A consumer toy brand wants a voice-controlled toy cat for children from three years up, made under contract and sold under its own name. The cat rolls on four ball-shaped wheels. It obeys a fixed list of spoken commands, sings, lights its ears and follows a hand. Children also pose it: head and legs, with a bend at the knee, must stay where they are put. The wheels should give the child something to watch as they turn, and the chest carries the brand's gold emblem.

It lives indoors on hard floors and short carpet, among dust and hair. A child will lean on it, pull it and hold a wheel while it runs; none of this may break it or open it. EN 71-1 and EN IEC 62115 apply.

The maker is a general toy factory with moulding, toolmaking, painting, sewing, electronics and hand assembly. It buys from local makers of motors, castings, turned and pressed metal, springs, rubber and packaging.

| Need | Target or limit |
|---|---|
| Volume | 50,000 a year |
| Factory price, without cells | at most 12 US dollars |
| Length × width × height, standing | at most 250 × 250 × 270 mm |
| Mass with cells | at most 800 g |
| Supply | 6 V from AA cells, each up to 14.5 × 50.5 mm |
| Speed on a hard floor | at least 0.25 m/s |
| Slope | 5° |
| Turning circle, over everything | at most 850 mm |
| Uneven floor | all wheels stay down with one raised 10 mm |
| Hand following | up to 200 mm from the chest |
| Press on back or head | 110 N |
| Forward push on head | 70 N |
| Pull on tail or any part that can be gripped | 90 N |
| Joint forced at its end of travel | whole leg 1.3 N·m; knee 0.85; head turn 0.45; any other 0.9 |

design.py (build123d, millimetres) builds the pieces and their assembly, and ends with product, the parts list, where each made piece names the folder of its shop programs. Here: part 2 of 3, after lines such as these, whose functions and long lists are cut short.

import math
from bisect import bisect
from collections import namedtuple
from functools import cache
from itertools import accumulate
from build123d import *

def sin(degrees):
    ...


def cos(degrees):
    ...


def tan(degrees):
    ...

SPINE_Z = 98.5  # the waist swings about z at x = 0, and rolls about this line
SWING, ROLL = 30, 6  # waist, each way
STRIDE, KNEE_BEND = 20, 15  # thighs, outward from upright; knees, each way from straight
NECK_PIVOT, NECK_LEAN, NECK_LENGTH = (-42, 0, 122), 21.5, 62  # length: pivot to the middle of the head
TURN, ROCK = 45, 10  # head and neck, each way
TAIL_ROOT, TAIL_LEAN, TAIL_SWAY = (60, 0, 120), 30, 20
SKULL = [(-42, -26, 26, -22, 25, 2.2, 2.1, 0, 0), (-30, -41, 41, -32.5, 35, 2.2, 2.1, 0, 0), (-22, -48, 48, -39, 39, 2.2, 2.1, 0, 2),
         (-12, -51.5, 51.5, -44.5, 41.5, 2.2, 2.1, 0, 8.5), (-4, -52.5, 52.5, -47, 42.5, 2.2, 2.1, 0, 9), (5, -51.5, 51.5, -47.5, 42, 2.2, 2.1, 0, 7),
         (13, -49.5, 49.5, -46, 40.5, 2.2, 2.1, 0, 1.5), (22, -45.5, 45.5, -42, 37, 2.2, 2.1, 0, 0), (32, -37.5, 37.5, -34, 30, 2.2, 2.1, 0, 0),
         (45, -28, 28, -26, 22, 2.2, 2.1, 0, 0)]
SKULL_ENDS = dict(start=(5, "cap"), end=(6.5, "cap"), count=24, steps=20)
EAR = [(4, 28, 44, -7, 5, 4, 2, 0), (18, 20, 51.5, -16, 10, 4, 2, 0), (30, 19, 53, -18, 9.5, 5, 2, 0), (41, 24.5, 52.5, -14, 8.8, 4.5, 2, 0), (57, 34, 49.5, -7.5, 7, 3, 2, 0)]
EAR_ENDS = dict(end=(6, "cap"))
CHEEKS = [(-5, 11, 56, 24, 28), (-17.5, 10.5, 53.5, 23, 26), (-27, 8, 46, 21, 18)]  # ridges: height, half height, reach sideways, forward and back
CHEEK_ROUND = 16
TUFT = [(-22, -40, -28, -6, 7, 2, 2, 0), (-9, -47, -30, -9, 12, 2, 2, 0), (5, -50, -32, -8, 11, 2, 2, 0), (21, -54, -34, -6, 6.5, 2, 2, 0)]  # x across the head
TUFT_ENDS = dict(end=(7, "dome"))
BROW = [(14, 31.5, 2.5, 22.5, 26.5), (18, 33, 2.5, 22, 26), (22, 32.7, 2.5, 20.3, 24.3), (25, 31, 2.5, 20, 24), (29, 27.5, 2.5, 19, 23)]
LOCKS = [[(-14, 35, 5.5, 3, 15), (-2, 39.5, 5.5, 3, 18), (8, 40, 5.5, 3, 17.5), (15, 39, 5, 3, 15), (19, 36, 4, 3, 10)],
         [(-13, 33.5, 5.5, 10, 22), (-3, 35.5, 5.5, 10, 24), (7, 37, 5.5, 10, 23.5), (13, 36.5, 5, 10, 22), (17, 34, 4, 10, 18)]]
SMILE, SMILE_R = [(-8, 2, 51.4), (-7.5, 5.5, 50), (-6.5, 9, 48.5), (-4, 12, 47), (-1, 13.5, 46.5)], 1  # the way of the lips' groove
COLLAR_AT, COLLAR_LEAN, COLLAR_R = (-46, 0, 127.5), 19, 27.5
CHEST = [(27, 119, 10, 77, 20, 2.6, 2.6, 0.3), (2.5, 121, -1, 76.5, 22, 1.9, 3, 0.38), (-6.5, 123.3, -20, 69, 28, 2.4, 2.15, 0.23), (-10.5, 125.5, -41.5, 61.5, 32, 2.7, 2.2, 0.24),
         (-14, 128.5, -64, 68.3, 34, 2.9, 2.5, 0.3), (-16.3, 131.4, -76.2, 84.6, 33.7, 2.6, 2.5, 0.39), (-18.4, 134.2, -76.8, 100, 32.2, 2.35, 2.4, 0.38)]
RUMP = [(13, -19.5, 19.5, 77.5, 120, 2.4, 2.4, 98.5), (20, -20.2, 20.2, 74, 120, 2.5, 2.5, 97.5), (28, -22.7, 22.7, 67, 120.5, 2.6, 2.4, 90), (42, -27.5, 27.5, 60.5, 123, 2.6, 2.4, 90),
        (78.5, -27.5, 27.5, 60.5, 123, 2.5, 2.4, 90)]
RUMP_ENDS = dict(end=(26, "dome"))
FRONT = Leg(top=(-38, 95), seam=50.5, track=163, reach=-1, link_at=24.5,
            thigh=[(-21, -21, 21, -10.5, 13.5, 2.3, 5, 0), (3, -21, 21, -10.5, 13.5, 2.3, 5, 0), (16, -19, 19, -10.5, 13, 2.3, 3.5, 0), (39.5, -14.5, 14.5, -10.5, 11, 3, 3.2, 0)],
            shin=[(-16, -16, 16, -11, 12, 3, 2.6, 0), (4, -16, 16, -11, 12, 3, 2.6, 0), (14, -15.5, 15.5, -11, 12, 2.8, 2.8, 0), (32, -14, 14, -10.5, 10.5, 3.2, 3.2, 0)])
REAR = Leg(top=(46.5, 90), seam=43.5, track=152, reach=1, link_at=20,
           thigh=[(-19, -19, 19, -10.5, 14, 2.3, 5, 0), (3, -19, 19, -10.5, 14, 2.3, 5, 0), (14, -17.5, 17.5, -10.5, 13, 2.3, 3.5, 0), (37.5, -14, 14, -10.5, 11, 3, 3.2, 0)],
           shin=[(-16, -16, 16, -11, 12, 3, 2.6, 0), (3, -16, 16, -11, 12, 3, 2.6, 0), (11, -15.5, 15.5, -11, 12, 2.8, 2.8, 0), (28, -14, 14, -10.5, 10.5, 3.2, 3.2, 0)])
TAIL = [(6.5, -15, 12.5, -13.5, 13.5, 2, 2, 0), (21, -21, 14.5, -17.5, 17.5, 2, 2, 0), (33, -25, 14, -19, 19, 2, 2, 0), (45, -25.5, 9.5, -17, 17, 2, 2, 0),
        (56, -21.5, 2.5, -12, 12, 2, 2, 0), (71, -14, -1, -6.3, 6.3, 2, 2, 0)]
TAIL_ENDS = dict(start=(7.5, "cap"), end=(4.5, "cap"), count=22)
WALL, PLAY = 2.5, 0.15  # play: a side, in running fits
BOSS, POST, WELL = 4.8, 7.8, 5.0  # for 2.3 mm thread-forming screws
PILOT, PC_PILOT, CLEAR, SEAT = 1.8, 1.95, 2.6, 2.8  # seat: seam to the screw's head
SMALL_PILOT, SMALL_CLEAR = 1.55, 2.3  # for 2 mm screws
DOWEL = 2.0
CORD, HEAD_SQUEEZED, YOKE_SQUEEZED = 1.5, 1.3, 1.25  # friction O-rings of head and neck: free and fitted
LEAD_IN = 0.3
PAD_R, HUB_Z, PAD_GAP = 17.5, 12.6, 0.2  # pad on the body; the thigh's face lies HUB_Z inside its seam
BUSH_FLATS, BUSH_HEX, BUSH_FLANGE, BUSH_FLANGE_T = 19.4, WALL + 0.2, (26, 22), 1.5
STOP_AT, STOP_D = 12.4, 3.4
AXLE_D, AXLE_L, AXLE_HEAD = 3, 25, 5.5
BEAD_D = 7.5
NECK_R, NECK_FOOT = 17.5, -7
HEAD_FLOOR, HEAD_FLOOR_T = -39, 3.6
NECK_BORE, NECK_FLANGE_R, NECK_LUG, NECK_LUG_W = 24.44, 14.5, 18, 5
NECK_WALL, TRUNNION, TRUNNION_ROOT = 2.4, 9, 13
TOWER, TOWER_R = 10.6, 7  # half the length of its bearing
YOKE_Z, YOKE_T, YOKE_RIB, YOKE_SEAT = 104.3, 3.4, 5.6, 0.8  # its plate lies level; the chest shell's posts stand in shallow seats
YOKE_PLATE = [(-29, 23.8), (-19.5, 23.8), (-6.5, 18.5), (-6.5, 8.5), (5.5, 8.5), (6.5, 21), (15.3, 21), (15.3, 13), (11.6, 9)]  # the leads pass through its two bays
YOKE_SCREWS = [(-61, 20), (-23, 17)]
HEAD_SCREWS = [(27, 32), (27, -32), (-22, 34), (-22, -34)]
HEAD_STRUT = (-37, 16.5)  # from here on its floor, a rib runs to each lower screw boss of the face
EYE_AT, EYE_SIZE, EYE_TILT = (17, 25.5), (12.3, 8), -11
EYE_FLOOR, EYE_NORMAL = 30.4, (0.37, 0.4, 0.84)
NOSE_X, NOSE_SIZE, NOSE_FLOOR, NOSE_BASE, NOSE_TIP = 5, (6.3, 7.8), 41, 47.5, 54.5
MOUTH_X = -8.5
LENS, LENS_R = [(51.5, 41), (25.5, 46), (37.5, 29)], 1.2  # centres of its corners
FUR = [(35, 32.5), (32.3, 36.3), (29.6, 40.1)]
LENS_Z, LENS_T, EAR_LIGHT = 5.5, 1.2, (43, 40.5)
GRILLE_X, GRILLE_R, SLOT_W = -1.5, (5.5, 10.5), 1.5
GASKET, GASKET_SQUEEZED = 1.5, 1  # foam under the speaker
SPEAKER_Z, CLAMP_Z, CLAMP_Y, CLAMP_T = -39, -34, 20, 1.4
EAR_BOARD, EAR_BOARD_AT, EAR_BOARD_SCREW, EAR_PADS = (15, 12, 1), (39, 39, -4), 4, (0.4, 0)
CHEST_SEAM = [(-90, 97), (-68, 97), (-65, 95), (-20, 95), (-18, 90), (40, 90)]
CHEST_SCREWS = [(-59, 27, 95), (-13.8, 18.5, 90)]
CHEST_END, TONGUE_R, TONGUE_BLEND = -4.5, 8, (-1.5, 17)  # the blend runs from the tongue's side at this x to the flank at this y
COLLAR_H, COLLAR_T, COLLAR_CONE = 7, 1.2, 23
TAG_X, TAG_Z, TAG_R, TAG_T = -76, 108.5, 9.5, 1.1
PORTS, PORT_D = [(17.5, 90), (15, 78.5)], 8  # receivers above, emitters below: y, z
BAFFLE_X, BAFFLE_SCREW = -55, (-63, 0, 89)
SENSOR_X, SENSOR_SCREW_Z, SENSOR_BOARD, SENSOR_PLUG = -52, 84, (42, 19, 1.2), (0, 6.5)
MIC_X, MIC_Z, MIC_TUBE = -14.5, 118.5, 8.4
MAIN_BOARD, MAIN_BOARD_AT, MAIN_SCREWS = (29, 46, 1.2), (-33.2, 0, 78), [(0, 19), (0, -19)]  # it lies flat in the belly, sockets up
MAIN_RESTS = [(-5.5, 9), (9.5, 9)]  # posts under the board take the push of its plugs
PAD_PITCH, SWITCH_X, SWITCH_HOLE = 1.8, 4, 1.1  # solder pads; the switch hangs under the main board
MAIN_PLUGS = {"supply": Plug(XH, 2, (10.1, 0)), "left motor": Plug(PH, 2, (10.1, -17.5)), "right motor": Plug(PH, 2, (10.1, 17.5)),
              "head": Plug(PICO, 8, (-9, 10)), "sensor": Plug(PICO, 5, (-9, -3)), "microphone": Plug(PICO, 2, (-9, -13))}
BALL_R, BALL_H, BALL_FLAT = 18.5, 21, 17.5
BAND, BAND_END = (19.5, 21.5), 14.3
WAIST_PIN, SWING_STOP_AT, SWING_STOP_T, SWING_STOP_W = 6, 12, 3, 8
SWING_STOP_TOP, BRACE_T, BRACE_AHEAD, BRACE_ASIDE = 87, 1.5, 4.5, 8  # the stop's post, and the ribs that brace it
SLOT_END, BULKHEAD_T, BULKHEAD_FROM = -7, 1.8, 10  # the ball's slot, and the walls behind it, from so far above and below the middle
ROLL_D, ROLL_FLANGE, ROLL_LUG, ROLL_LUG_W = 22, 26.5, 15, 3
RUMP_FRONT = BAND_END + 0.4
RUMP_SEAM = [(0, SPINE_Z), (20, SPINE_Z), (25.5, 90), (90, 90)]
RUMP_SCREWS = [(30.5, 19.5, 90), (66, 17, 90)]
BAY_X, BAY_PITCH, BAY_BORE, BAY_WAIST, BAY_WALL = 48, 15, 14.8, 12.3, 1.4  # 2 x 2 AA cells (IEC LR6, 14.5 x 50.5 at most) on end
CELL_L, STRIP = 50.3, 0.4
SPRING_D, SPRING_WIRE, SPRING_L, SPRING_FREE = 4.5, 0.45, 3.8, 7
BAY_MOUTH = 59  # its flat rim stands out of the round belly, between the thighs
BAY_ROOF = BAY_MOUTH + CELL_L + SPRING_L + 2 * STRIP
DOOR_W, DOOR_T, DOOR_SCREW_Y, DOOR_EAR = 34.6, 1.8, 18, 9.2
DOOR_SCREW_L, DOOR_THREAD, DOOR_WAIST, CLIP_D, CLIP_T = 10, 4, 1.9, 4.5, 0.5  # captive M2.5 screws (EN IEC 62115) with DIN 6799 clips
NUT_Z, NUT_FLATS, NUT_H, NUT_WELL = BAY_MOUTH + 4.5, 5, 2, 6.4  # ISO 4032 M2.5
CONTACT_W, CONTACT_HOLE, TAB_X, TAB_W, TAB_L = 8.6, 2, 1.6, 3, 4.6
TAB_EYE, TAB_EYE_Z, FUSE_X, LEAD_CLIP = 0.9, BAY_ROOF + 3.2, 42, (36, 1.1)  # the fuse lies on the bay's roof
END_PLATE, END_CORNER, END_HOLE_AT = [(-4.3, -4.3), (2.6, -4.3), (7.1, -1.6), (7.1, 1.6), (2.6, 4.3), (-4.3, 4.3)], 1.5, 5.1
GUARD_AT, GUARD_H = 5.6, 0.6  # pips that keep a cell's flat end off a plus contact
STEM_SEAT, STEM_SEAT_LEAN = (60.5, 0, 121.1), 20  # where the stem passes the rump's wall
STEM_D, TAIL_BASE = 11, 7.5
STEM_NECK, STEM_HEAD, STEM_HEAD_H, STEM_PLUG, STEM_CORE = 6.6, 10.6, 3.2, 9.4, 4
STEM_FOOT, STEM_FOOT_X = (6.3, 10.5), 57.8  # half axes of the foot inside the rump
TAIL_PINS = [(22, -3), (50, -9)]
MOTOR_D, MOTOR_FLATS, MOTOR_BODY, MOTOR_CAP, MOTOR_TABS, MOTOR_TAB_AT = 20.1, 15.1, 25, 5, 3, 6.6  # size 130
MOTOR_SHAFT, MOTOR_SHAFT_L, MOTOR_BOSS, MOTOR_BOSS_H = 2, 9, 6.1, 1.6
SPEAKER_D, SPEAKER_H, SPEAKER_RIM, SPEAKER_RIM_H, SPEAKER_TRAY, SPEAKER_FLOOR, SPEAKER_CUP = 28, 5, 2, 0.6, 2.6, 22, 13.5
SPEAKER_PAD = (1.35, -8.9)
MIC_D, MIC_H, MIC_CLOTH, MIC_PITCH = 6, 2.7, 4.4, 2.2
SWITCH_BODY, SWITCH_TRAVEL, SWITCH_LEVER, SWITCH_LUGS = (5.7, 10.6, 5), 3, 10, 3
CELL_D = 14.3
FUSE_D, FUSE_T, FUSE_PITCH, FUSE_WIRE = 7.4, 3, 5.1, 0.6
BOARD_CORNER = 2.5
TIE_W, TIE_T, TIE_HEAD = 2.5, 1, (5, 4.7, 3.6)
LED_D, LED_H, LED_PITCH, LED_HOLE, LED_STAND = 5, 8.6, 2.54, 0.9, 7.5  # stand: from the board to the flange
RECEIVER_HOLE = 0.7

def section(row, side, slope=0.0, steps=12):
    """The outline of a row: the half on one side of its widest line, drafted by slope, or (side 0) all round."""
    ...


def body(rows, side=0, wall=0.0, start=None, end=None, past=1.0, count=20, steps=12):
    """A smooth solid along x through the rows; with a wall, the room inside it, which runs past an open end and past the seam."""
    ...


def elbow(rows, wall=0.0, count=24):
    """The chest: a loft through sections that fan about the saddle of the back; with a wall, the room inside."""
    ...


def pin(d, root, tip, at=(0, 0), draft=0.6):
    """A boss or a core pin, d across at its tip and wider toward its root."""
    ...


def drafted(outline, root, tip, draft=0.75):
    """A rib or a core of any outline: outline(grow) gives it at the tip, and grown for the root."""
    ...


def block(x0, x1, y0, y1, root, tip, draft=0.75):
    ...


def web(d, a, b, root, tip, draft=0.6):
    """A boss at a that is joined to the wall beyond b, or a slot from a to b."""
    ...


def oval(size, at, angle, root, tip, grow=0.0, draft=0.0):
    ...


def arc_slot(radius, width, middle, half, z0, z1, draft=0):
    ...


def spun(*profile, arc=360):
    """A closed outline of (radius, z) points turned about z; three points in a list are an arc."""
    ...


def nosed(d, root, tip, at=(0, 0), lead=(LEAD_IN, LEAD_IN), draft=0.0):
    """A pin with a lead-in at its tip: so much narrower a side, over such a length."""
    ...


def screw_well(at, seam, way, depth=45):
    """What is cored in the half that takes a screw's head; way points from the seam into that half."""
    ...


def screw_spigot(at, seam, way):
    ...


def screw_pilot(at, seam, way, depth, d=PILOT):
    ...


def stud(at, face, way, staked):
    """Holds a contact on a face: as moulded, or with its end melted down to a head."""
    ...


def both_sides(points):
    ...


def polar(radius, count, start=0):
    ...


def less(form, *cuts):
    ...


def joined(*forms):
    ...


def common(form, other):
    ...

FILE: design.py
def axle_profile():
    r, head = AXLE_D / 2, AXLE_HEAD / 2
    return [(0, -AXLE_L), (r - 0.3, -AXLE_L), (r, 0.7 - AXLE_L), (r, 0), (head, 0), (head, 0.9), (head - 0.4, 1.3), (0, 1.3)]


def make_rear_axle():
    """Headed pin, knurled where it is pressed into the shin; z = 0 under the head."""
    with BuildPart() as axle:
        add(spun(*axle_profile()))
    return axle.part


# ================================================================ head and neck
ACROSS_HEAD = Plane((0, 0, 0), x_dir=(0, 1, 0), z_dir=(0, 0, 1))


def head_form(side, wall=0.0):
    """Skull, ears, cheek ridges and tuft on one side of the seam, flat underneath; with a wall, the room in them."""
    right = [body(EAR, side, wall, **EAR_ENDS)]
    for height, half, reach, front, back in CHEEKS:
        rows = [(x, -height - half, -height + half, -back, front, 2, 2, 0) for x in (reach - CHEEK_ROUND - 12, reach)]
        right.append(ACROSS_HEAD * body(rows, side, wall, end=(CHEEK_ROUND, "dome"), count=14))
    floor = HEAD_FLOOR + (HEAD_FLOOR_T if wall else 0)
    with BuildPart() as form:
        add(body(SKULL, side, wall, **SKULL_ENDS))
        for lobe in right:
            add([lobe, lobe.mirror(Plane.XZ)])
        add(ACROSS_HEAD * body(TUFT, side, wall, **TUFT_ENDS))
        add(block(-70, floor, -70, 70, side * 70, -side, 0.6), mode=Mode.SUBTRACT)
    return form.part


def swelling(rows):
    """An eyebrow or a lock of the forehead; both its ends run into the skin."""
    return ACROSS_HEAD * body([(y, -height - half, -height + half, 0, crest, 2, 2, root) for y, height, half, root, crest in rows], 1, count=12)


def lip_groove():
    with BuildPart() as groove:
        with BuildLine() as lip:
            Spline(*SMILE)
        with BuildSketch(Plane(lip.line @ 0, z_dir=lip.line % 0)):
            Circle(SMILE_R)
        sweep()
    return groove.part


def neck_bore():
    return Plane((HEAD_FLOOR - 1, 0, 0), x_dir=(0, 0.6, 0.8), z_dir=(1, 0, 0)) * pin(NECK_BORE, 0, HEAD_FLOOR_T + 1.5, draft=0)


def lens_outline(grow):
    with BuildSketch() as outline:
        Polygon(*LENS, align=None)
        offset(amount=LENS_R + grow)
    return outline.sketch.face()


def lens_room(grow, top, draft):
    """The pink window of the right ear, behind three locks of fur."""
    return less(drafted(lambda more: lens_outline(grow + more), top, LENS_Z, draft), *(pin(6 - 2 * grow - 2 * (top - LENS_Z) * tan(draft), LENS_Z, top, at, draft) for at in FUR))


def above_eye_floor(down=0.0):
    return Plane((*EYE_AT, EYE_FLOOR), z_dir=EYE_NORMAL) * block(-30, 30, -30, 30, -down, 30, 0)


def eye_room(grow, down=0.0):
    return common(oval(EYE_SIZE, EYE_AT, EYE_TILT, 55, 15, grow, 0.6), above_eye_floor(down))


def make_face_shell():
    pads = [drafted(lambda more: lens_outline(1.2 + more), 16, LENS_Z - 1.4, 1), web(4, HEAD_SCREWS[0], FUR[2], 16, LENS_Z - 1.8), eye_room(1.3, 1.5)]  # lens and eye lie on these
    pockets = [lens_room(0, 28, 1), oval((5, 2.3), EAR_LIGHT, 0, LENS_Z + 1, 2), eye_room(0), pin(3.1, 20, 40, EYE_AT, 0), lip_groove()]
    struts = [web(1.4, foot, at, 40, -1) for foot, at in zip(both_sides([HEAD_STRUT]), HEAD_SCREWS[2:])]
    room = less(head_form(1, WALL), *pads, *(pad.mirror(Plane.XZ) for pad in pads), *(pin(BOSS - 0.2, 40, -1, at) for at in HEAD_SCREWS), *struts,
                oval(NOSE_SIZE, (NOSE_X, 0), 0, 60, NOSE_FLOOR - 1.6, 1.5, 1))
    with BuildPart() as face:
        add(head_form(1))
        for form in (swelling(BROW), swelling(BROW).mirror(Plane.XZ), *map(swelling, LOCKS)):
            add(form)
        add(room, mode=Mode.SUBTRACT)
        for pocket in pockets:
            add([pocket, pocket.mirror(Plane.XZ)], mode=Mode.SUBTRACT)
        add(oval(NOSE_SIZE, (NOSE_X, 0), 0, 60, NOSE_FLOOR, 0.06, 0.6), mode=Mode.SUBTRACT)
        add(oval((1.7, 3.8), (MOUTH_X, 0), 0, 60, 40, draft=1), mode=Mode.SUBTRACT)
        add(neck_bore(), mode=Mode.SUBTRACT)
        add([screw_spigot(at, 0, 1) for at in HEAD_SCREWS])
        add([screw_pilot(at, 0, 1, 12) for at in HEAD_SCREWS], mode=Mode.SUBTRACT)
    return face.part


def ear_screws():
    x, y, z = EAR_BOARD_AT
    return both_sides([(x - EAR_BOARD_SCREW, y, z)])


def make_head_back():
    centre, clamp = (GRILLE_X, 0), both_sides([(GRILLE_X, CLAMP_Y)])
    seat = less(pin(SPEAKER_D + 3.2, -55, SPEAKER_Z + 2, centre), pin(SPEAKER_D + 0.2, 0, SPEAKER_Z - GASKET_SQUEEZED, centre, 1), pin(SPEAKER_D - 3.5, 0, -55, centre))
    stop = NECK_LUG * sin(TURN) + NECK_LUG_W / 2 * cos(TURN) + 0.04
    stops = [block(HEAD_FLOOR, HEAD_FLOOR + 6.5, side * stop, side * (stop + 1.6), -40, -9, 0.6) for side in (1, -1)]
    ear_bosses = [pin(4.2, -30, z, (x, y)) for x, y, z in ear_screws()]
    ear_rests = [block(x + 6, x + 7.2, y - 4, y + 4, -30, z) for x, y, z in ear_screws()]
    room = less(head_form(-1, WALL), seat, *stops, *ear_bosses, *ear_rests, *(pin(BOSS - 0.2, -55, CLAMP_Z, at) for at in clamp), *(pin(POST, -50, 1, at) for at in HEAD_SCREWS))
    with BuildPart() as back:
        add(head_form(-1))
        add(room, mode=Mode.SUBTRACT)
        add([cut for at in HEAD_SCREWS for cut in screw_well(at, 0, -1)], mode=Mode.SUBTRACT)
        add([Pos(GRILLE_X, 0) * arc_slot(radius, SLOT_W + 0.1, middle, half, -49, -42, 1) for radius, half in zip(GRILLE_R, (55, 68)) for middle in (90, 270)], mode=Mode.SUBTRACT)
        add(neck_bore(), mode=Mode.SUBTRACT)
        add([screw_pilot(at, CLAMP_Z, -1, 5.4) for at in clamp], mode=Mode.SUBTRACT)
        add([screw_pilot((x, y), z, -1, 5.6, SMALL_PILOT) for x, y, z in ear_screws()], mode=Mode.SUBTRACT)
    return back.part


def make_right_eye():
    """Drawn where it sits in the face; it stands half a millimetre proud."""
    with BuildPart() as eye:
        add(Pos(0, 0, 0.6) * body(SKULL, 1, **SKULL_ENDS))
        add(common(oval(EYE_SIZE, EYE_AT, EYE_TILT, 15, 45, -0.2, 0.6), above_eye_floor(-0.03)), mode=Mode.INTERSECT)
        add(pin(2.9, EYE_FLOOR + 1.5, EYE_FLOOR - 3.5, EYE_AT))
    return eye.part


def make_left_eye():
    return mirror(make_right_eye(), Plane.XZ)


def make_nose():
    (high, wide), upright = NOSE_SIZE, Plane((NOSE_X, 0, 0), x_dir=(0, 0, 1), z_dir=(1, 0, 0))
    rows = [(z, inset - wide, wide - inset, inset - high, high - inset, 2, 2, 0) for z, inset in ((NOSE_FLOOR, 0), (NOSE_TIP, 0.25))]
    return less(*(upright * body(rows, 0, wall, end=(NOSE_TIP - NOSE_BASE, "dome"), count=14) for wall in (0, 1.5)))


def make_ear_lens():
    return lens_room(-0.06, LENS_Z + LENS_T, 0)


def make_speaker_clamp():
    """Presses the speaker's rim on its seat; z = 0 on the bosses."""
    rim = SPEAKER_Z + SPEAKER_RIM_H + 0.5 - CLAMP_Z
    with BuildPart() as clamp:
        with BuildSketch() as strap:
            Circle(SPEAKER_D / 2 + 0.4)
            SlotCenterToCenter(2 * CLAMP_Y, 6.4, rotation=90)
            fillet([v for v in strap.vertices() if 1 < abs(v.Y) < SPEAKER_D / 2 + 1], 2)
        extrude(amount=CLAMP_T, taper=1)
        add([pin(CLEAR, -1, CLAMP_T + 1, at, 0) for at in both_sides([(0, CLAMP_Y)])], mode=Mode.SUBTRACT)
        add(pin(SPEAKER_D - 0.4, 0, rim, draft=1))
        add(pin(SPEAKER_D - 3.3, rim - 1, CLAMP_T + 1, draft=1), mode=Mode.SUBTRACT)
        add([block(side * 2.72, side * 4.2, 8.6, 13, CLAMP_T, rim + 2.1, 0.6) for side in (1, -1)])  # these clock it by its terminal strip
    return clamp.part


def neck_half(side, *posts):
    """Half of the tube, with the journal that the head turns on and the groove of its friction ring."""
    under = NECK_LENGTH + HEAD_FLOOR - 0.15
    over, middle, journal = under + HEAD_FLOOR_T + 0.4, under + HEAD_FLOOR_T / 2 + 0.2, NECK_BORE / 2 - PLAY
    groove, bore = NECK_BORE / 2 - HEAD_SQUEEZED, NECK_BORE / 2 - 3
    half = Plane((0, 0, 0), x_dir=(0, side, 0), z_dir=(1, 0, 0))
    skin = spun((0, NECK_FOOT - 0.6), (NECK_R, NECK_FOOT), (NECK_R, under - 1.2), (NECK_R - 1, under - 0.15), (journal, under), (journal, middle - 1), (groove, middle - 0.95),
                (groove, middle + 0.95), (journal, middle + 1), (journal, over), (NECK_FLANGE_R, over + 0.1), (NECK_FLANGE_R, over + 1.7), (0, over + 2.2), arc=180)
    room = spun((0, NECK_FOOT - 2), (NECK_R - NECK_WALL, NECK_FOOT - 2), (NECK_R - NECK_WALL, under - 2), (bore, under - 1.8), (bore, over + 4), (0, over + 4), arc=180)
    return less(half * skin, less(half * room, *posts)), over


def trunnion(shoulder):
    return nosed(TRUNNION - 0.2, 1.05 * shoulder, 0, draft=0.55)


def make_neck_front():
    pins, shoulder = both_sides([(13, 13.4)]), TOWER + 0.08
    shell, _ = neck_half(1, pin(TRUNNION_ROOT, 20, shoulder), *(web(4.2, at, (at[0], 2 * at[1]), 20, -1) for at in pins))
    with BuildPart() as front:
        add(shell)
        add([trunnion(shoulder), screw_spigot((0, 0), 0, 1)])
        add([pin(DOWEL, 1, -2.5, at, 0) for at in pins])
        add([screw_pilot((0, 0), 0, 1, 6.2), pin(WELL, 20, 8), pin(TRUNNION_ROOT - 2 * NECK_WALL, 20, shoulder + NECK_WALL)], mode=Mode.SUBTRACT)
    return front.part


def make_neck_back():
    pins, shoulder = both_sides([(13, 13.4)]), -TOWER - YOKE_SQUEEZED
    shell, over = neck_half(-1, pin(TRUNNION_ROOT, -20, shoulder), *(web(4.2, at, (at[0], 2 * at[1]), -20, 1) for at in pins))
    with BuildPart() as back:
        add(shell)
        add(trunnion(shoulder))
        add(block(over + 0.2, over + 1.7, -NECK_LUG_W / 2, NECK_LUG_W / 2, -12, -NECK_LUG, 0.6))  # meets the head's stops
        add([*screw_well((0, 0), 0, -1, 20), pin(TRUNNION_ROOT - 2 * NECK_WALL, -20, shoulder - NECK_WALL)], mode=Mode.SUBTRACT)
        add([pin(DOWEL + 0.05, 1, -3, at) for at in pins], mode=Mode.SUBTRACT)
    return back.part


def yoke_frame():
    return Pos(NECK_PIVOT) * Rot(0, -NECK_LEAN, 0)


def neck_frame(rock):
    return yoke_frame() * Rot(rock, 0, 0) * Plane((0, 0, 0), x_dir=(0, 0, 1), z_dir=(-1, 0, 0)).location


def yoke_layer(low, high):
    """What lies between two heights above the floor, in the yoke's frame."""
    return yoke_frame().inverse() * block(-140, 60, -70, 70, low, high, 0)


def yoke_hollow():
    return block(NECK_WALL - TOWER, TOWER - NECK_WALL, NECK_WALL - TOWER_R, TOWER_R - NECK_WALL, -40, -TOWER_R, 0.6)


def yoke_seats():
    return [yoke_frame().inverse() * pin(BOSS + 0.1, YOKE_Z + 1, YOKE_Z - YOKE_SEAT, at, NECK_LEAN + 2) for at in both_sides(YOKE_SCREWS)]


def yoke_cores():
    """Side cores of the bearing; they meet in its middle."""
    return [forward(0, 0) * pin(TRUNNION + 0.03, way * 50, 0, draft=0.55) for way in (-1, 1)]


def yoke_blank():
    """A ribbed plate, screwed under four posts of the chest shell, with a hollow tower that bears both trunnions of the neck."""
    under, flank, end = YOKE_Z - YOKE_T, TOWER_R - 1.1, TOWER - 1.2
    with BuildPart() as plate:
        with BuildSketch(Plane.XY.offset(-TOWER_R)) as outline:
            Polygon(*YOKE_PLATE, *((x, -y) for x, y in YOKE_PLATE[::-1]), align=None)
            fillet(outline.vertices(), 2.5)
        extrude(amount=-25, taper=0.6)
        add(yoke_layer(under, YOKE_Z), mode=Mode.INTERSECT)
    with BuildPart() as tower:
        with BuildSketch(Plane.YZ):
            Circle(TOWER_R)
            Polygon((-TOWER_R, 0), (-TOWER_R - 0.3, -28), (TOWER_R + 0.3, -28), (TOWER_R, 0), align=None)
        extrude(amount=TOWER + 1, both=True)
        add(block(0.08 - TOWER, TOWER - 0.08, -10, 10, -30, TOWER_R + 1, 0.55), mode=Mode.INTERSECT)
        add(yoke_layer(YOKE_Z - 1, 150), mode=Mode.INTERSECT)
    runs = [((-21, -21), (-21, 21)), ((end, -12), (end, 12)), *(((-21, side * y), (-end, side * flank)) for y in (flank, 20) for side in (1, -1))]
    ribs = joined(block(0.1 - TOWER, TOWER - 0.1, -TOWER_R, TOWER_R, -8, -36, 0.55), *(web(1.7, a, b, -8, -36, 0.55) for a, b in runs))
    with BuildPart() as yoke:
        add([plate.part, tower.part, common(ribs, yoke_layer(under - YOKE_RIB, under + 1))])
        for side in (1, -1):  # the neck's foot stops on these
            add(less(common(block(-9.6, -7.3, side * 9.5, side * 15, -19, NECK_FOOT), yoke_layer(YOKE_Z - 1, 150)), Rot(-side * ROCK, 0, 0) * block(-20, 0, -30, 30, NECK_FOOT - 0.1, 0, 0)))
        add([yoke_hollow(), *yoke_seats()], mode=Mode.SUBTRACT)
        for spot in both_sides(YOKE_SCREWS):  # oblong, as the mould opens along the neck
            x, y, _ = at(yoke_frame().inverse(), *spot, (under + YOKE_Z - YOKE_SEAT) / 2)
            add(web(CLEAR - 0.1, (x - 0.5, y), (x + 0.5, y), -35, 0, 0), mode=Mode.SUBTRACT)
    return yoke.part


def make_neck_yoke():
    return less(yoke_blank(), *yoke_cores())


# ================================================================ body; shells are drawn where they stand
def side_view(points, y0=-70, y1=70):
    """A prism along y from an outline of (x, z) points."""
    return Solid.extrude(Face(Wire.make_polygon([(x, y0, z) for x, z in points])), (0, y1 - y0, 0))


def beyond_seam(seam, side):
    return side_view([*seam, (seam[-1][0], 95 + side * 80), (seam[0][0], 95 + side * 80)])


def across_body(x, z):
    return Plane((x, 0, z), x_dir=(0, 0, 1), z_dir=(0, 1, 0))


def pads(leg, wall=0.0):
    """The round flats that two thighs turn on, drafted both ways from the seam."""
    (x, z), y = leg.top, leg.seam - HUB_Z - PAD_GAP - wall
    barrel = across_body(x, z) * Rot(0, 0, -40) * pin(2 * (PAD_R - wall), -60, 60, draft=0)
    lean = 25 * tan(0.6)
    outline = [(x - 25, across, z + up) for across, up in ((y, 0), (y - lean, 25), (lean - y, 25), (-y, 0), (lean - y, -25), (y - lean, -25))]
    return common(barrel, Solid.extrude(Face(Wire.make_polygon(outline)), (50, 0, 0)))


def leg_openings(leg):
    """V-seats of the leg bushes, and beside them the windows whose ends stop the thighs, upright and swung outward."""
    (x, z), high, low, outer = leg.top, STOP_AT * sin(STRIDE) + STOP_D / 2 + 0.02, STOP_D / 2 + 0.02, leg.seam - HUB_Z
    peak, far, flank = (BUSH_FLATS / 2 + 0.03) / cos(30), STOP_AT + STOP_D / 2 + 0.2, BUSH_FLATS / 2 + 0.1
    near = (peak - high) / tan(30)
    half = [(0, peak), (near, high), (far, high), (far + 0.1, 0), (far, -low), (flank + 0.05, -low), (flank, flank * tan(30) - peak)]
    corners = [(x + way * leg.reach * u, z + way * v) for way in (1, -1) for u, v in half]
    return [side_view(corners, y0, y1) for y0, y1 in ((outer - 4, outer + 1), (-outer - 1, 4 - outer))]


def collar_frame():
    return Pos(COLLAR_AT) * Rot(0, -COLLAR_LEAN, 0) * Rot(0, 0, 180)


def cone_under_collar(inset, z0, z1):
    radius = lambda z: COLLAR_R - inset - z * tan(COLLAR_CONE)
    return spun((0, z0), (radius(z0), z0), (radius(z1), z1), (0, z1))


@cache
def chest_skin(wall=0.0):
    back, front = ((collar_frame() * Pos(way * COLLAR_R, 0, -0.1 * wall)).position for way in (-1, 1))
    return elbow([*CHEST, (back.X, back.Z, front.X, front.Z, COLLAR_R, 2, 2, 0.5)], wall)


@cache
def chest_forms():
    """The chest's outside and its room."""
    skin = joined(chest_skin(), pads(FRONT), collar_frame() * cone_under_collar(COLLAR_T - 0.2, -1, COLLAR_H + 0.2))
    return skin, joined(chest_skin(WALL), pads(FRONT, WALL), collar_frame() * cone_under_collar(COLLAR_T + 2.3, -0.5, COLLAR_H + 2))


def chest_half(side, *posts):
    """The shell over or under the seam, with the tongue and the pin that the waist swings on."""
    skin, room = chest_forms()
    ties = [web(BOSS if side > 0 else POST, (x, y), (x - 3 * (x < -30), 1.6 * y), z + side * 35, z - side) for x, y, z in both_sides(CHEST_SCREWS)]
    flat, seam = SPINE_Z + side * (BALL_FLAT + PLAY), CHEST_SEAM[-1][1]
    (heel, flank), root, tip = TONGUE_BLEND, seam - side, seam + side * 40
    half = [(-20, flank), (CHEST_END - 0.7, flank), (heel, TONGUE_R - 1)]
    blend = drafted(lambda grow: Wire.make_polygon([(x + grow, y) for x, y in half + [(x, -y) for x, y in half[::-1]]]), root, tip)
    opening = less(block(CHEST_END, 60, -40, 40, tip, root), web(2 * TONGUE_R - 0.4, (-20, 0), (0, 0), root, tip), blend)
    relief = pin(21, flat - side * 3, flat + side * 0.3, draft=45)  # clears the shoulder of the waist's ball
    with BuildPart() as shell:
        add(skin)
        add(less(joined(room, relief), *ties, *posts, pin(10, flat + side * 10, flat)), mode=Mode.SUBTRACT)
        add(beyond_seam(CHEST_SEAM, -side), mode=Mode.SUBTRACT)
        add(opening, mode=Mode.SUBTRACT)
        add(leg_openings(FRONT), mode=Mode.SUBTRACT)
        add(pin(WAIST_PIN, flat + side * 0.5, flat - side * 2.8, draft=0))
        add(pin(3, flat - side * 3.5, flat + side * 2), mode=Mode.SUBTRACT)
    return shell.part


def tag_core():
    """Side core for the tag's peg."""
    return Plane((0, 0, TAG_Z), z_dir=(1, 0, 0)) * pin(3.05, -110, -70, draft=0)


def chest_shell_blank():
    tube = less(pin(MIC_TUBE + 2.8, 145, MIC_Z, (MIC_X, 0)), pin(MIC_TUBE - 1.6, MIC_Z - 1, 145, (MIC_X, 0)))
    screws, hangers, seat = both_sides(CHEST_SCREWS), both_sides(YOKE_SCREWS), YOKE_Z - YOKE_SEAT
    stays = zip(both_sides([*YOKE_SCREWS, YOKE_SCREWS[1]]), both_sides([(-71, 29), (-23, 32), CHEST_SCREWS[1]]))  # tie the yoke's posts to the wall
    with BuildPart() as shell:
        add(chest_half(1, tube, *(pin(BOSS, 133, seat, at, 0.55) for at in hangers), *(web(1.3, a, b, 133, YOKE_Z + 0.5, 0.55) for a, b in stays)))
        add(pin(MIC_TUBE - 0.1, MIC_Z - 1, MIC_Z + 4.5, (MIC_X, 0)), mode=Mode.SUBTRACT)
        add([web(1, (MIC_X + dx, -half), (MIC_X + dx, half), 145, MIC_Z + 4) for dx, half in ((-2.2, 1.4), (0, 2.4), (2.2, 1.4))], mode=Mode.SUBTRACT)  # sound slots
        add([screw_spigot(at, at[2], 1) for at in screws])
        add([screw_pilot(at, at[2], 1, 10) for at in screws] + [screw_pilot(at, seat, 1, 14) for at in hangers], mode=Mode.SUBTRACT)
    return shell.part


def make_chest_shell():
    return less(chest_shell_blank(), tag_core())


def forward(y, z):
    """A frame on the way of one of the chest's sensors: its z is the cat's x."""
    return Plane((0, y, z), x_dir=(0, 1, 0), z_dir=(1, 0, 0))


def ports():
    return [(side * y, z) for y, z in PORTS for side in (1, -1)]


def port_core():
    """Side core for the four sensor ports."""
    return joined(*(forward(y, z) * pin(PORT_D, -110, BAFFLE_X - 1, draft=0) for y, z in ports()), forward(0, 84) * block(-25, 25, -14, 14, -105, -115, 0))


def under_board(spots):
    return [(MAIN_BOARD_AT[0] + x, y) for x, y in spots]


def front_belly_blank():
    bosses, x, z = under_board(MAIN_SCREWS), MAIN_BOARD_AT[0] + SWITCH_X, MAIN_BOARD_AT[2]
    posts = [*(pin(BOSS, 55, z, at) for at in bosses), *(pin(2.2, 55, z, at) for at in under_board(both_sides(MAIN_RESTS))), pin(BOSS, 60, BAFFLE_SCREW[2], BAFFLE_SCREW),
             web(SWING_STOP_T, *both_sides([(-SWING_STOP_AT, (SWING_STOP_W - SWING_STOP_T) / 2)]), 65, SWING_STOP_TOP)]
    braces = [web(BRACE_T, (-SWING_STOP_AT, 0), (-SWING_STOP_AT - BRACE_AHEAD, 0), 65, SWING_STOP_TOP - 0.5),
              web(BRACE_T, *both_sides([(-SWING_STOP_AT, BRACE_ASIDE)]), 65, SPINE_Z - BALL_FLAT - 0.5)]  # this one stays under the waist's ball
    with BuildPart() as belly:
        add(chest_half(-1, *posts, *braces))
        add([cut for at in both_sides(CHEST_SCREWS) for cut in screw_well(at, at[2], -1)], mode=Mode.SUBTRACT)
        add([screw_pilot(at, z, -1, 8) for at in bosses], mode=Mode.SUBTRACT)
        add(screw_pilot(BAFFLE_SCREW, BAFFLE_SCREW[2], -1, 8), mode=Mode.SUBTRACT)
        add(web(4.4, (x, -2), (x, 2), 55, z - SWITCH_BODY[2]), mode=Mode.SUBTRACT)  # for the switch's lever
    return belly.part


def make_front_belly():
    return less(front_belly_blank(), port_core())


def make_collar():
    with BuildPart() as collar:
        add(cone_under_collar(-0.3, 0.03, COLLAR_H))
        add(cone_under_collar(COLLAR_T - 0.24, -1, COLLAR_H + 1), mode=Mode.SUBTRACT)
    return collar.part


def make_tag():
    """A bell, shaped to the chest."""
    with BuildPart() as bell:
        with BuildSketch(Plane.YZ.offset(-90)):
            with Locations((0, TAG_Z)):
                Ellipse(TAG_R + 0.5, TAG_R - 0.5)
                SlotOverall(2 * TAG_R + 4, 3)
            with Locations((0, TAG_Z + TAG_R - 3.2)):
                Circle(3.6)
            with Locations((0, TAG_Z - 3.8)):
                Circle(1.4, mode=Mode.SUBTRACT)
            with Locations((0, TAG_Z - 6)):
                Rectangle(1.3, 4, mode=Mode.SUBTRACT)
        extrude(amount=30)
    patch = max(common(chest_skin(), bell.part).faces().filter_by(GeomType.BSPLINE), key=lambda face: face.area)
    with BuildPart() as tag:
        add(Solid.extrude(Pos(-0.04, 0, 0) * patch, (-TAG_T, 0, 0)))
        add(forward(0, TAG_Z) * pin(2.95, TAG_X - 0.6, TAG_X + 2.6, draft=0))
    return tag.part


def make_sensor_baffle():
    """Four black tubes that keep the emitters' light from the receivers; their mouths lie in the chest's skin."""
    with BuildPart() as baffle:
        add([forward(y, z) * pin(PORT_D - 0.45, BAFFLE_X, BAFFLE_X - 23) for y, z in ports()])
        add(Pos(-0.2, 0, 0) * chest_skin(), mode=Mode.INTERSECT)
        with BuildSketch(Plane.YZ.offset(BAFFLE_X)):
            with Locations(*ports()):
                Circle(PORT_D / 2 + 0.3)
            Polygon(*sorted(ports(), key=lambda p: math.atan2(p[1] - SENSOR_SCREW_Z, p[0])), align=None)
        extrude(amount=1.6)
        centre = forward(0, SENSOR_SCREW_Z)
        add([centre * pin(BOSS, BAFFLE_X + 1, SENSOR_X), centre * pin(BOSS, BAFFLE_X + 1, BAFFLE_X - 4)])
        x, _, z = BAFFLE_SCREW
        add(forward(0, z) * block(-4.5, 4.5, 0.03, 1.55, BAFFLE_X + 1.6, x - 3.5, 0.55))  # foot
        add(web(CLEAR, (x, 0), (x - 8, 0), z - 1, z + 3, 0), mode=Mode.SUBTRACT)
        add([forward(y, z) * pin(d, BAFFLE_X + 2, BAFFLE_X - deep) for y, z in ports() for d, deep in ((LED_D + 0.1, 24), (LED_D + 0.85, 5.7))], mode=Mode.SUBTRACT)
        add(centre * screw_pilot((0, 0), SENSOR_X, -1, 5.8), mode=Mode.SUBTRACT)
    return baffle.part


def make_microphone_sleeve():
    with BuildPart() as sleeve:
        add(spun((MIC_D / 2 - 0.05, 0), (MIC_TUBE / 2 + 0.16, 0), (MIC_TUBE / 2 + 0.12, MIC_H + 0.6), (MIC_TUBE / 2 - 0.3, MIC_H + 1.2), (MIC_CLOTH / 2 + 0.1, MIC_H + 1.2), (MIC_CLOTH / 2 + 0.1, MIC_H), (MIC_D / 2 - 0.1, MIC_H)))
    return sleeve.part

def make_waist_half():
    """Two make the waist: a ball that swings in the chest, a band, and the journal that the rump rolls on. This is the half at +y."""
    def ball(wall):
        with BuildPart() as half:
            with BuildSketch(Plane.XZ):
                Ellipse(BALL_R - wall, BALL_H - wall)
                Rectangle(BALL_R, 2 * (BALL_H - wall - 0.5), align=(Align.MIN, Align.CENTER), mode=Mode.INTERSECT)
            revolve(axis=Axis.Z, revolution_arc=180)
            add(block(BAND_END - wall - 1, 30, -1, 30, -30, 30, 0), mode=Mode.SUBTRACT)
        return half.part

    sideways = Plane((0, 0, 0), x_dir=(1, 0, 0), z_dir=(0, 1, 0))
    along = Plane((0, 0, 0), x_dir=(0, 0, -1), z_dir=(1, 0, 0))

    def band(wall):
        outline = section((0, wall - BAND[1], BAND[1] - wall, 0, BAND[0] - wall, 2.4, 2.4, 0), 1, tan(1))
        between = [(1 + wall, -1), (BAND_END - wall, -1), (BAND_END - wall - 30 * tan(0.6), 29), (1 + wall + 30 * tan(20), 29)]  # its front clears the chest at full swing
        return common(Solid.extrude(Face(sideways * outline), (BAND_END, 0, 0)), Solid.extrude(Face(Wire.make_polygon([(x, y, -30) for x, y in between])), (0, 0, 60)))

    flange = RUMP_FRONT + WALL + 0.4
    slot = SWING_STOP_AT * sin(SWING) + (SWING_STOP_W - SWING_STOP_T) / 2 * cos(SWING) + SWING_STOP_T / 2 + 0.06
    pins = [(SWING_STOP_AT / 2, 10), (SWING_STOP_AT / 2, -10)]
    flats = [sideways * block(-30, TONGUE_R + 0.4, way * BALL_FLAT, way * 30, 25, 0, 0.6) for way in (1, -1)]  # the chest's tongues lie on these
    bulkheads = [sideways * block(-30, SLOT_END + BULKHEAD_T, way * BULKHEAD_FROM, way * 30, 25, -1, 0.6) for way in (1, -1)]  # back the slot's sides, and widen the glued seam
    room = common(joined(ball(1.8), band(1.8)), sideways * block(-30, 30, 2.1 - BALL_FLAT, BALL_FLAT - 2.1, -1, 25, 0.6))
    with BuildPart() as half:
        add(less(joined(band(0), ball(0)), *flats))
        add(along * spun((0, 13), (ROLL_D / 2, 13), (ROLL_D / 2, flange), (ROLL_FLANGE / 2, flange + 0.1), (ROLL_FLANGE / 2, flange + 1.7), (0, flange + 2.1), arc=180))
        add(sideways * block(13, flange - 0.5, -ROLL_LUG_W / 2, ROLL_LUG_W / 2, 9, ROLL_LUG, 0.6))  # stops the roll
        add(less(room, *bulkheads, *(sideways * pin(4.4, 25, -1, at) for at in pins)), mode=Mode.SUBTRACT)
        add(along * spun((0, 11), (ROLL_D / 2 - 3.6, 11), (ROLL_D / 2 - 3.6, 25), (0, 25), arc=180), mode=Mode.SUBTRACT)
        add(sideways * block(-30, SLOT_END, -30, 30, -1, slot), mode=Mode.SUBTRACT)  # for the leads; its sides stop the swing
        add([pin(WAIST_PIN + 2 * PLAY, way * 14, way * 20, draft=0) for way in (1, -1)], mode=Mode.SUBTRACT)
        add(sideways * pin(DOWEL, 1, -2.5, pins[0], 0))
        add(sideways * pin(DOWEL + 0.02, -1, 3.5, pins[1], 0.55), mode=Mode.SUBTRACT)
    return half.part


@cache
def rump_forms():
    def ahead(wall):
        x, lean = RUMP_FRONT + wall, 40 * tan(0.6)
        return side_view([(x, SPINE_Z), (x + lean, SPINE_Z + 40), (0, SPINE_Z + 40), (0, SPINE_Z - 40), (x + lean, SPINE_Z - 40)])

    return [less(joined(body(RUMP, 0, wall, **RUMP_ENDS), pads(REAR, wall)), ahead(wall)) for wall in (0, WALL)]


def rump_half(side, *posts, plinth=None):
    skin, room = rump_forms()
    ties = [web(BOSS if side > 0 else POST, (x, y), (x + 6 * (x > 50), 1.6 * y), z + side * 35, z - side) for x, y, z in both_sides(RUMP_SCREWS)]
    high = ROLL_LUG * sin(ROLL) + ROLL_LUG_W / 2 * cos(ROLL) + 0.02
    with BuildPart() as shell:
        add(skin)
        if plinth:
            add(plinth)
        add(less(room, *ties, *posts), mode=Mode.SUBTRACT)
        add(beyond_seam(RUMP_SEAM, -side), mode=Mode.SUBTRACT)
        add(leg_openings(REAR), mode=Mode.SUBTRACT)
        add(forward(0, SPINE_Z) * Rot(0, 0, 50) * pin(ROLL_D + 2 * PLAY, 10, RUMP_FRONT + WALL + 1, draft=0), mode=Mode.SUBTRACT)
        add(forward(0, SPINE_Z) * block(-ROLL_LUG - 0.5, ROLL_LUG + 0.5, -high, high, 10, RUMP_FRONT + WALL + 1, 0), mode=Mode.SUBTRACT)
    return shell.part


def stem_seat():
    return Pos(STEM_SEAT) * Rot(0, STEM_SEAT_LEAN, 0)


def make_rump_shell():
    screws = both_sides(RUMP_SCREWS)
    with BuildPart() as shell:
        add(rump_half(1))
        add(pin(STEM_PLUG, STEM_SEAT[2] - 8, STEM_SEAT[2] + 4, STEM_SEAT, 1), mode=Mode.SUBTRACT)
        add([screw_spigot(at, at[2], 1) for at in screws])
        add([screw_pilot(at, at[2], 1, 10) for at in screws], mode=Mode.SUBTRACT)
    return shell.part


def cells():
    return [(BAY_X + dx * BAY_PITCH / 2, dy * BAY_PITCH / 2) for dx, dy in ((1, -1), (-1, -1), (-1, 1), (1, 1))]


def bay(wall, low):
    """The room of the four cells, or with a wall the tower round it, from low up. The tower's top edge is bevelled to clear the rump shell."""
    top, waist, r, bevel = BAY_ROOF + wall, BAY_WAIST + wall, BAY_BORE / 2 + wall, 0.85 * wall
    radius = lambda z: r + (top - z) * tan(0.55)
    lobe = Rot(0, 0, 40) * spun((0, low), (radius(low), low), (radius(top - bevel), top - bevel), (r - bevel, top), (0, top))
    cross = [block(BAY_X - u, BAY_X + u, -v, v, low, top, 0.55) for u, v in ((waist, BAY_PITCH / 2), (BAY_PITCH / 2, waist))]
    return joined(*cross, *(Pos(at) * lobe for at in cells()))


def door_form(root, tip):
    def outline(grow):
        with BuildSketch() as plate:
            with Locations((BAY_X, 0)):
                RectangleRounded(DOOR_W + 2 * grow, DOOR_W + 2 * grow, 9.6 + grow)
        return plate.sketch

    return joined(drafted(outline, root, tip, 1), *(pin(DOOR_EAR, root, tip, at, 1) for at in both_sides([(BAY_X, DOOR_SCREW_Y)])))


def guards(cell, face, way, across):
    """Two pips beside a plus contact: a cell's button reaches between them, its flat end does not."""
    return [pin(2, face - way * 0.5, face + way * (STRIP + GUARD_H), (cell[0] + u, cell[1] + v), 0) for u, v in polar(GUARD_AT, 2, across)]


def nut_pocket(staked):
    """What is cored for a nut of the door. Two lugs beside its flats are melted down over it."""
    top, flat = NUT_Z + NUT_H, NUT_FLATS / 2 + 0.05
    reach, high = (flat - 0.75, 0.8) if staked else (flat + 0.1, 1.9)
    lugs = [block(-1.2, 1.2, side * reach, side * 4, top, top + high, 1) for side in (1, -1)]
    with BuildPart() as pocket:
        with BuildSketch(Plane.XY.offset(NUT_Z)):
            RegularPolygon(flat - 0.02, 6, major_radius=False)
        extrude(amount=NUT_H, taper=-1)
        add(less(pin(NUT_WELL, top + 10, top), *lugs))
        add([pin(2.75, BAY_MOUTH, NUT_Z), pin(CLIP_D + 0.7, BAY_MOUTH - 1, BAY_MOUTH + CLIP_T + 0.3, draft=0)])  # the screw's way, and room for its clip
    return pocket.part


def rear_belly(staked):
    nuts = both_sides([(BAY_X, DOOR_SCREW_Y)])
    webs = [web(4.6, (x, y), (x - 5, 0.72 * y), BAY_MOUTH, z - 1.5) for x, y, z in both_sides(RUMP_SCREWS[1:])]  # join the rear screw posts to the tower
    with BuildPart() as belly:
        add(rump_half(-1, bay(BAY_WALL, BAY_MOUTH - 2), *webs, *(pin(DOOR_EAR - 0.2, BAY_MOUTH, NUT_Z + 5, at) for at in nuts), plinth=door_form(BAY_MOUTH + 16, BAY_MOUTH)))
        add(bay(BAY_WALL, 85))
        add(bay(0, BAY_MOUTH - 1), mode=Mode.SUBTRACT)
        add([cut for at in both_sides(RUMP_SCREWS) for cut in screw_well(at, at[2], -1)], mode=Mode.SUBTRACT)
        add([Pos(at) * nut_pocket(staked) for at in nuts], mode=Mode.SUBTRACT)
        add([nosed(2, BAY_ROOF + 0.5, TAB_EYE_Z + 1.2, (LEAD_CLIP[0], LEAD_CLIP[1] + side * 2)) for side in (1, -1)])  # the supply leads lie between these
        studs = [(BAY_X - BAY_PITCH / 2, 0), *((x + END_HOLE_AT, y) for x, y in cells()[::3])]
        add([stud(at, BAY_ROOF, -1, staked) for at in studs] + guards(cells()[0], BAY_ROOF, -1, 90) + guards(cells()[2], BAY_ROOF, -1, 0))
        for x, y in both_sides([(BAY_X + TAB_X, BAY_PITCH / 2)]):  # slots for the end contacts' tabs
            add(block(x - 0.2, x + 2 * STRIP + 0.1, y - TAB_W / 2 - 0.2, y + TAB_W / 2 + 0.2, BAY_ROOF - 1, BAY_ROOF + 3, 0), mode=Mode.SUBTRACT)
    return belly.part


def make_rear_belly():
    return rear_belly(staked=True)


def cell_door(staked):
    with BuildPart() as door:
        add(door_form(BAY_MOUTH, BAY_MOUTH - DOOR_T))
        add([stud(at, BAY_MOUTH, 1, staked) for at in both_sides([(BAY_X, BAY_PITCH / 2)])])
        add([pip for cell in cells()[1::2] for pip in guards(cell, BAY_MOUTH, 1, 90)])
        add([block(BAY_X + way * (BAY_WAIST - 0.9), BAY_X + way * (BAY_WAIST + 0.3), -1.6, 1.6, BAY_MOUTH - 0.5, BAY_MOUTH + 1.2) for way in (1, -1)])  # these locate it
        add([pin(2.7, BAY_MOUTH - 3, BAY_MOUTH + 1, at, 0) for at in both_sides([(BAY_X, DOOR_SCREW_Y)])], mode=Mode.SUBTRACT)
    return door.part


def make_cell_door():
    return cell_door(staked=True)


def make_bridge_contact():
    with BuildPart() as bridge:
        with BuildSketch():
            SlotCenterToCenter(BAY_PITCH, CONTACT_W)
            Circle(CONTACT_HOLE / 2, mode=Mode.SUBTRACT)
        extrude(amount=STRIP)
    return bridge.part


def make_end_contact():
    """A plate under the bay's roof, about the cell's axis; its tab goes up through the roof, with an eye for the fuse or a lead."""
    tab = TAB_X - BAY_PITCH / 2
    with BuildPart() as contact:
        with BuildSketch(Plane.XZ):
            with BuildLine():
                Polyline((0, 0), (tab, 0), (tab, TAB_L + STRIP), (tab + STRIP, TAB_L + STRIP), (tab + STRIP, STRIP), (0, STRIP), close=True)
            make_face()
            for corner, radius in (((tab, 0), 2 * STRIP), ((tab + STRIP, STRIP), STRIP)):
                fillet(vertices().sort_by_distance((*corner, 0))[0], radius)
        extrude(amount=TAB_W / 2, both=True)
        with BuildSketch(Plane.YZ.offset(tab)):
            with Locations((0, TAB_EYE_Z - BAY_ROOF + STRIP)):
                Circle(TAB_EYE / 2)
        extrude(amount=STRIP, mode=Mode.SUBTRACT)
        with BuildSketch() as plate:
            Polygon(*END_PLATE, align=None)
            fillet(plate.vertices(), END_CORNER)
            with Locations((END_HOLE_AT, 0)):
                Circle(CONTACT_HOLE / 2, mode=Mode.SUBTRACT)
        extrude(amount=STRIP)
    return contact.part


def make_cell_spring():
    with BuildPart() as spring:
        add(spun((SPRING_D / 2 - SPRING_WIRE, 0), (SPRING_D / 2, 0), (SPRING_D / 2, SPRING_L), (SPRING_D / 2 - SPRING_WIRE, SPRING_L)))
    return spring.part


# ================================================================ tail
def tail_frame():
    return Plane(TAIL_ROOT, x_dir=(sin(TAIL_LEAN), 0, cos(TAIL_LEAN)), z_dir=(0, -1, 0)).location


def tail_half(side):
    """The left (1) or right half of the leaf; its base grips the neck of the stem."""
    base, along = lambda x: block(-20, x, -40, 40, side * 30, -side, 0.6), Plane((0, 0, 0), x_dir=(0, 0.6, 0.8), z_dir=(1, 0, 0))
    room = less(body(TAIL, side, WALL - 0.3, **TAIL_ENDS), base(TAIL_BASE + WALL), *(pin(4.2, side * 25, -side, at) for at in TAIL_PINS))
    with BuildPart() as half:
        add(less(body(TAIL, side, **TAIL_ENDS), base(TAIL_BASE)))
        add(room, mode=Mode.SUBTRACT)
        add(along * pin(STEM_NECK - 0.4, 0, TAIL_BASE + WALL + 0.5, draft=0), mode=Mode.SUBTRACT)
        add(along * pin(STEM_HEAD + 0.6, TAIL_BASE + WALL + 0.2, TAIL_BASE + WALL + STEM_HEAD_H + 0.6, draft=0), mode=Mode.SUBTRACT)
        if side > 0:
            add([pin(DOWEL, 1, -2.5, at, 0) for at in TAIL_PINS])
        else:
            add([pin(DOWEL - 0.05, 1, -8, at) for at in TAIL_PINS], mode=Mode.SUBTRACT)
    return half.part


def make_tail_left():
    return tail_half(1)


def make_tail_right():
    return tail_half(-1)


def tail_stem_blank():
    """Ribbed stem of 85 Shore A, put in from inside; its foot is clamped between rump shell and cell bay. The tail sways on it and turns on its neck."""
    outer, core, neck, head = STEM_D / 2, STEM_D / 2 - 1.5, STEM_NECK / 2, STEM_HEAD / 2
    ribs = [[(core, z), (core + 0.55, z + 0.75), (core, z + 1.5)] for z in (TAIL_BASE - 3.8, TAIL_BASE - 2)]
    top, floor = TAIL_BASE + WALL + 0.2, BAY_ROOF + BAY_WALL - 0.15
    column = spun((0, -3), (core, -3), *ribs, (core, TAIL_BASE), (neck, TAIL_BASE), (neck, top), (head, top + 0.1), (head, top + 1.8), (head - 1.2, top + STEM_HEAD_H), (0, top + STEM_HEAD_H + 0.1))
    lip = spun((0, 0.9), (outer, 0.8), (outer + 0.2, -0.5), (0, -0.6))
    root = joined(pin(STEM_PLUG - 0.05, floor, STEM_SEAT[2] + 3, STEM_SEAT, 0), common(oval(STEM_FOOT, (STEM_FOOT_X, 0), 0, floor, floor + 8), rump_forms()[1]))
    with BuildPart() as stem:
        add(Pos(TAIL_ROOT) * Rot(0, TAIL_LEAN, 0) * column)
        add(stem_seat() * block(-10, 10, -10, 10, 0.2, -10, 0), mode=Mode.SUBTRACT)
        add([stem_seat() * lip, less(root, stem_seat() * block(-20, 20, -20, 20, 0, 10, 0))])
    return stem.part


def stem_core():
    """Side core that hollows the stem's root."""
    return pin(STEM_CORE, BAY_ROOF - 25, STEM_SEAT[2] + 1, STEM_SEAT)


def make_tail_stem():
    return less(tail_stem_blank(), stem_core())


# ================================================================ circuit boards, bare
def board(size, holes):
    with BuildPart() as laminate:
        with BuildSketch():
            RectangleRounded(*size[:2], BOARD_CORNER)
            for d, places in holes:
                with Locations(*places):
                    Circle(d / 2, mode=Mode.SUBTRACT)
        extrude(amount=size[2])
    return laminate.part


def sensor_spots():
    return [(y, z - SENSOR_SCREW_Z) for y, z in ports()]


def row(count, pitch, at=(0, 0)):
    """Pins in a row along y."""
    return [(at[0], at[1] + (k - (count - 1) / 2) * pitch) for k in range(count)]


def make_main_board():
    sockets = [(series.hole, row(ways, series.pitch, at)) for series, ways, at in MAIN_PLUGS.values()]
    return board(MAIN_BOARD, [(CLEAR, MAIN_SCREWS), (SWITCH_HOLE, row(3, SWITCH_TRAVEL, (SWITCH_X, 0))), *sockets])


def make_sensor_board():
    receivers, emitters = ([(x + k * LED_PITCH / 2, y) for x, y in spots for k in leads] for spots, leads in ((sensor_spots()[:2], (-1, 0, 1)), (sensor_spots()[2:], (-1, 1))))
    return board(SENSOR_BOARD, [(CLEAR, [(0, 0)]), (RECEIVER_HOLE, receivers), (LED_HOLE, emitters)])


def make_ear_board():
    return board(EAR_BOARD, [(SMALL_CLEAR, [(-EAR_BOARD_SCREW, 0)])])


# ================================================================ bought parts
def screw(d, length, head, high, point):
    """Pan head with a cross recess."""
    with BuildPart() as pan:
        add(spun((0, -length), (point[0] / 2, -length), (d / 2, point[1] - length), (d / 2, 0), (head / 2, 0), (head / 2, 0.55 * high), (0.31 * head, high), (0, high)))
        with BuildSketch(Plane.XY.offset(high)):
            Rectangle(0.5 * head, 0.12 * head)
            Rectangle(0.12 * head, 0.5 * head)
        extrude(amount=-0.6 * high, mode=Mode.SUBTRACT)
    return pan.part


def make_tapping_screw(d, length):
    return screw(d, length, 1.9 * d, 0.83 * d, (0.2 * d, 0.8 * d))


def make_door_screw():
    """Waisted under its head, so that it can leave its nut and stay in the door."""
    thread = DOOR_THREAD - DOOR_SCREW_L
    return less(screw(2.5, DOOR_SCREW_L, 5, 2.1, (1.9, 0.3)), spun((DOOR_WAIST / 2, 0), (2, 0), (2, thread), (DOOR_WAIST / 2, thread)))


def make_door_clip():
    with BuildPart() as clip:
        with BuildSketch():
            Circle(CLIP_D / 2)
            Circle(DOOR_WAIST / 2, mode=Mode.SUBTRACT)
            Rectangle(CLIP_D, 0.86 * DOOR_WAIST, align=(Align.MIN, Align.CENTER), mode=Mode.SUBTRACT)
        extrude(amount=CLIP_T)
    return clip.part


def make_door_nut():
    flat, corner = NUT_FLATS / 2, NUT_FLATS / 2 / cos(30)
    with BuildPart() as nut:
        with BuildSketch():
            RegularPolygon(corner, 6)
        extrude(amount=NUT_H)
        add(spun((1.25, 0), (flat - 0.02, 0), (corner + 0.02, LEAD_IN), (corner + 0.02, NUT_H - LEAD_IN), (flat - 0.02, NUT_H), (1.25, NUT_H)), mode=Mode.INTERSECT)
    return nut.part


def make_fuse():
    """A disc with two leads toward +x; the long one goes through the eye of the plus contact."""
    with BuildPart() as fuse:
        Cylinder(FUSE_D / 2, FUSE_T)
        fillet(fuse.edges().filter_by(GeomType.CIRCLE), 1)
        for side, length in ((-1, BAY_X + TAB_X + 1.2 - FUSE_X), (1, FUSE_D - 1)):
            add(forward(side * FUSE_PITCH / 2, 0) * pin(FUSE_WIRE, 0, length, draft=0))
    return fuse.part


def make_o_ring(bore, cord=CORD):
    with BuildPart() as ring:
        Torus((bore + cord) / 2, cord / 2)
    return ring.part


def make_bead():
    with BuildPart() as bead:
        Sphere(BEAD_D / 2)
    return bead.part


def make_cell():
    r = CELL_D / 2
    return spun((0, 0), (r - 0.4, 0), (r, 0.5), (r, CELL_L - 1.7), (r - 0.4, CELL_L - 1.2), (2.55, CELL_L - 1.2), (2.55, CELL_L), (0, CELL_L))


def make_motor():
    with BuildPart() as motor:
        for less_by, top, length in ((0, 0, MOTOR_BODY - MOTOR_CAP), (1, MOTOR_CAP - MOTOR_BODY, MOTOR_CAP)):  # can and end cap
            with BuildSketch(Plane.XY.offset(top)):
                Circle((MOTOR_D - less_by) / 2)
                Rectangle(MOTOR_D + 1, MOTOR_FLATS - less_by, mode=Mode.INTERSECT)
            extrude(amount=-length)
        fillet(motor.faces().sort_by(Axis.Z)[-1].edges(), 0.9)
        add([pin(MOTOR_BOSS, 0, MOTOR_BOSS_H, draft=0), pin(MOTOR_BOSS, -MOTOR_BODY, -MOTOR_BODY - MOTOR_TABS / 2, draft=0)])
        add([block(x - 0.2, x + 0.2, -1, 1, -MOTOR_BODY, -MOTOR_BODY - MOTOR_TABS, 0) for x in (MOTOR_TAB_AT, -MOTOR_TAB_AT)])
        add(pin(MOTOR_SHAFT + 0.04, -MOTOR_BOSS_H - 1, MOTOR_BOSS_H, draft=0), mode=Mode.SUBTRACT)
    return motor.part


def make_motor_shaft():
    r, low = MOTOR_SHAFT / 2, -MOTOR_BOSS_H - 0.9
    return spun((0, low), (r, low), (r, MOTOR_SHAFT_L - 0.2), (r - 0.2, MOTOR_SHAFT_L), (0, MOTOR_SHAFT_L))


def make_speaker():
    """Gasket, cone, steel basket, magnet cup and solder pads; it sounds toward +z."""
    rim, floor, back = SPEAKER_D / 2, SPEAKER_FLOOR / 2, -SPEAKER_TRAY - 0.5
    edge, flange, (x, y) = rim - SPEAKER_RIM, -SPEAKER_RIM_H - 0.5, SPEAKER_PAD
    with BuildPart() as speaker:
        add(spun([(0, -0.6), (2.5, -0.85), (4.9, -1.8)], (edge - 2.8, -0.4), (edge, -0.4), (edge, 0), (rim, 0), (rim, flange), (edge - 0.3, flange), (floor + 0.4, back),
                 (SPEAKER_CUP / 2, back), (SPEAKER_CUP / 2, 0.4 - SPEAKER_H), (SPEAKER_CUP / 2 - 0.4, -SPEAKER_H), (0, -SPEAKER_H)))
        add(block(-2.6, 2.6, y - 1.8, y + 1.8, back, back - 0.6, 0))
        add([pin(2.1, back, back - 0.8, (side * x, y), 0) for side in (1, -1)])
    return speaker.part


def make_speaker_gasket():
    outer, inner = SPEAKER_D / 2, SPEAKER_D / 2 - SPEAKER_RIM + 0.3
    return spun((inner, 0), (outer, 0), (outer, GASKET), (inner, GASKET))


def make_lead_tie():
    """Cable tie round a screw post of the head; the leads lie in its corner at -x, -z."""
    r = POST / 2 + 0.12
    with BuildPart() as tie:
        with Locations((-r - TIE_T / 2, 0, -r - TIE_HEAD[2] / 2)):
            Box(*TIE_HEAD)
            fillet(tie.edges().filter_by(Axis.Z), 1)
        with BuildSketch(Plane.XZ):
            for reach, mode in ((r + TIE_T, Mode.ADD), (r, Mode.SUBTRACT)):
                Circle(reach, mode=mode)
                Rectangle(reach, reach, align=Align.MAX, mode=mode)
        extrude(amount=TIE_W / 2, both=True)
    return tie.part
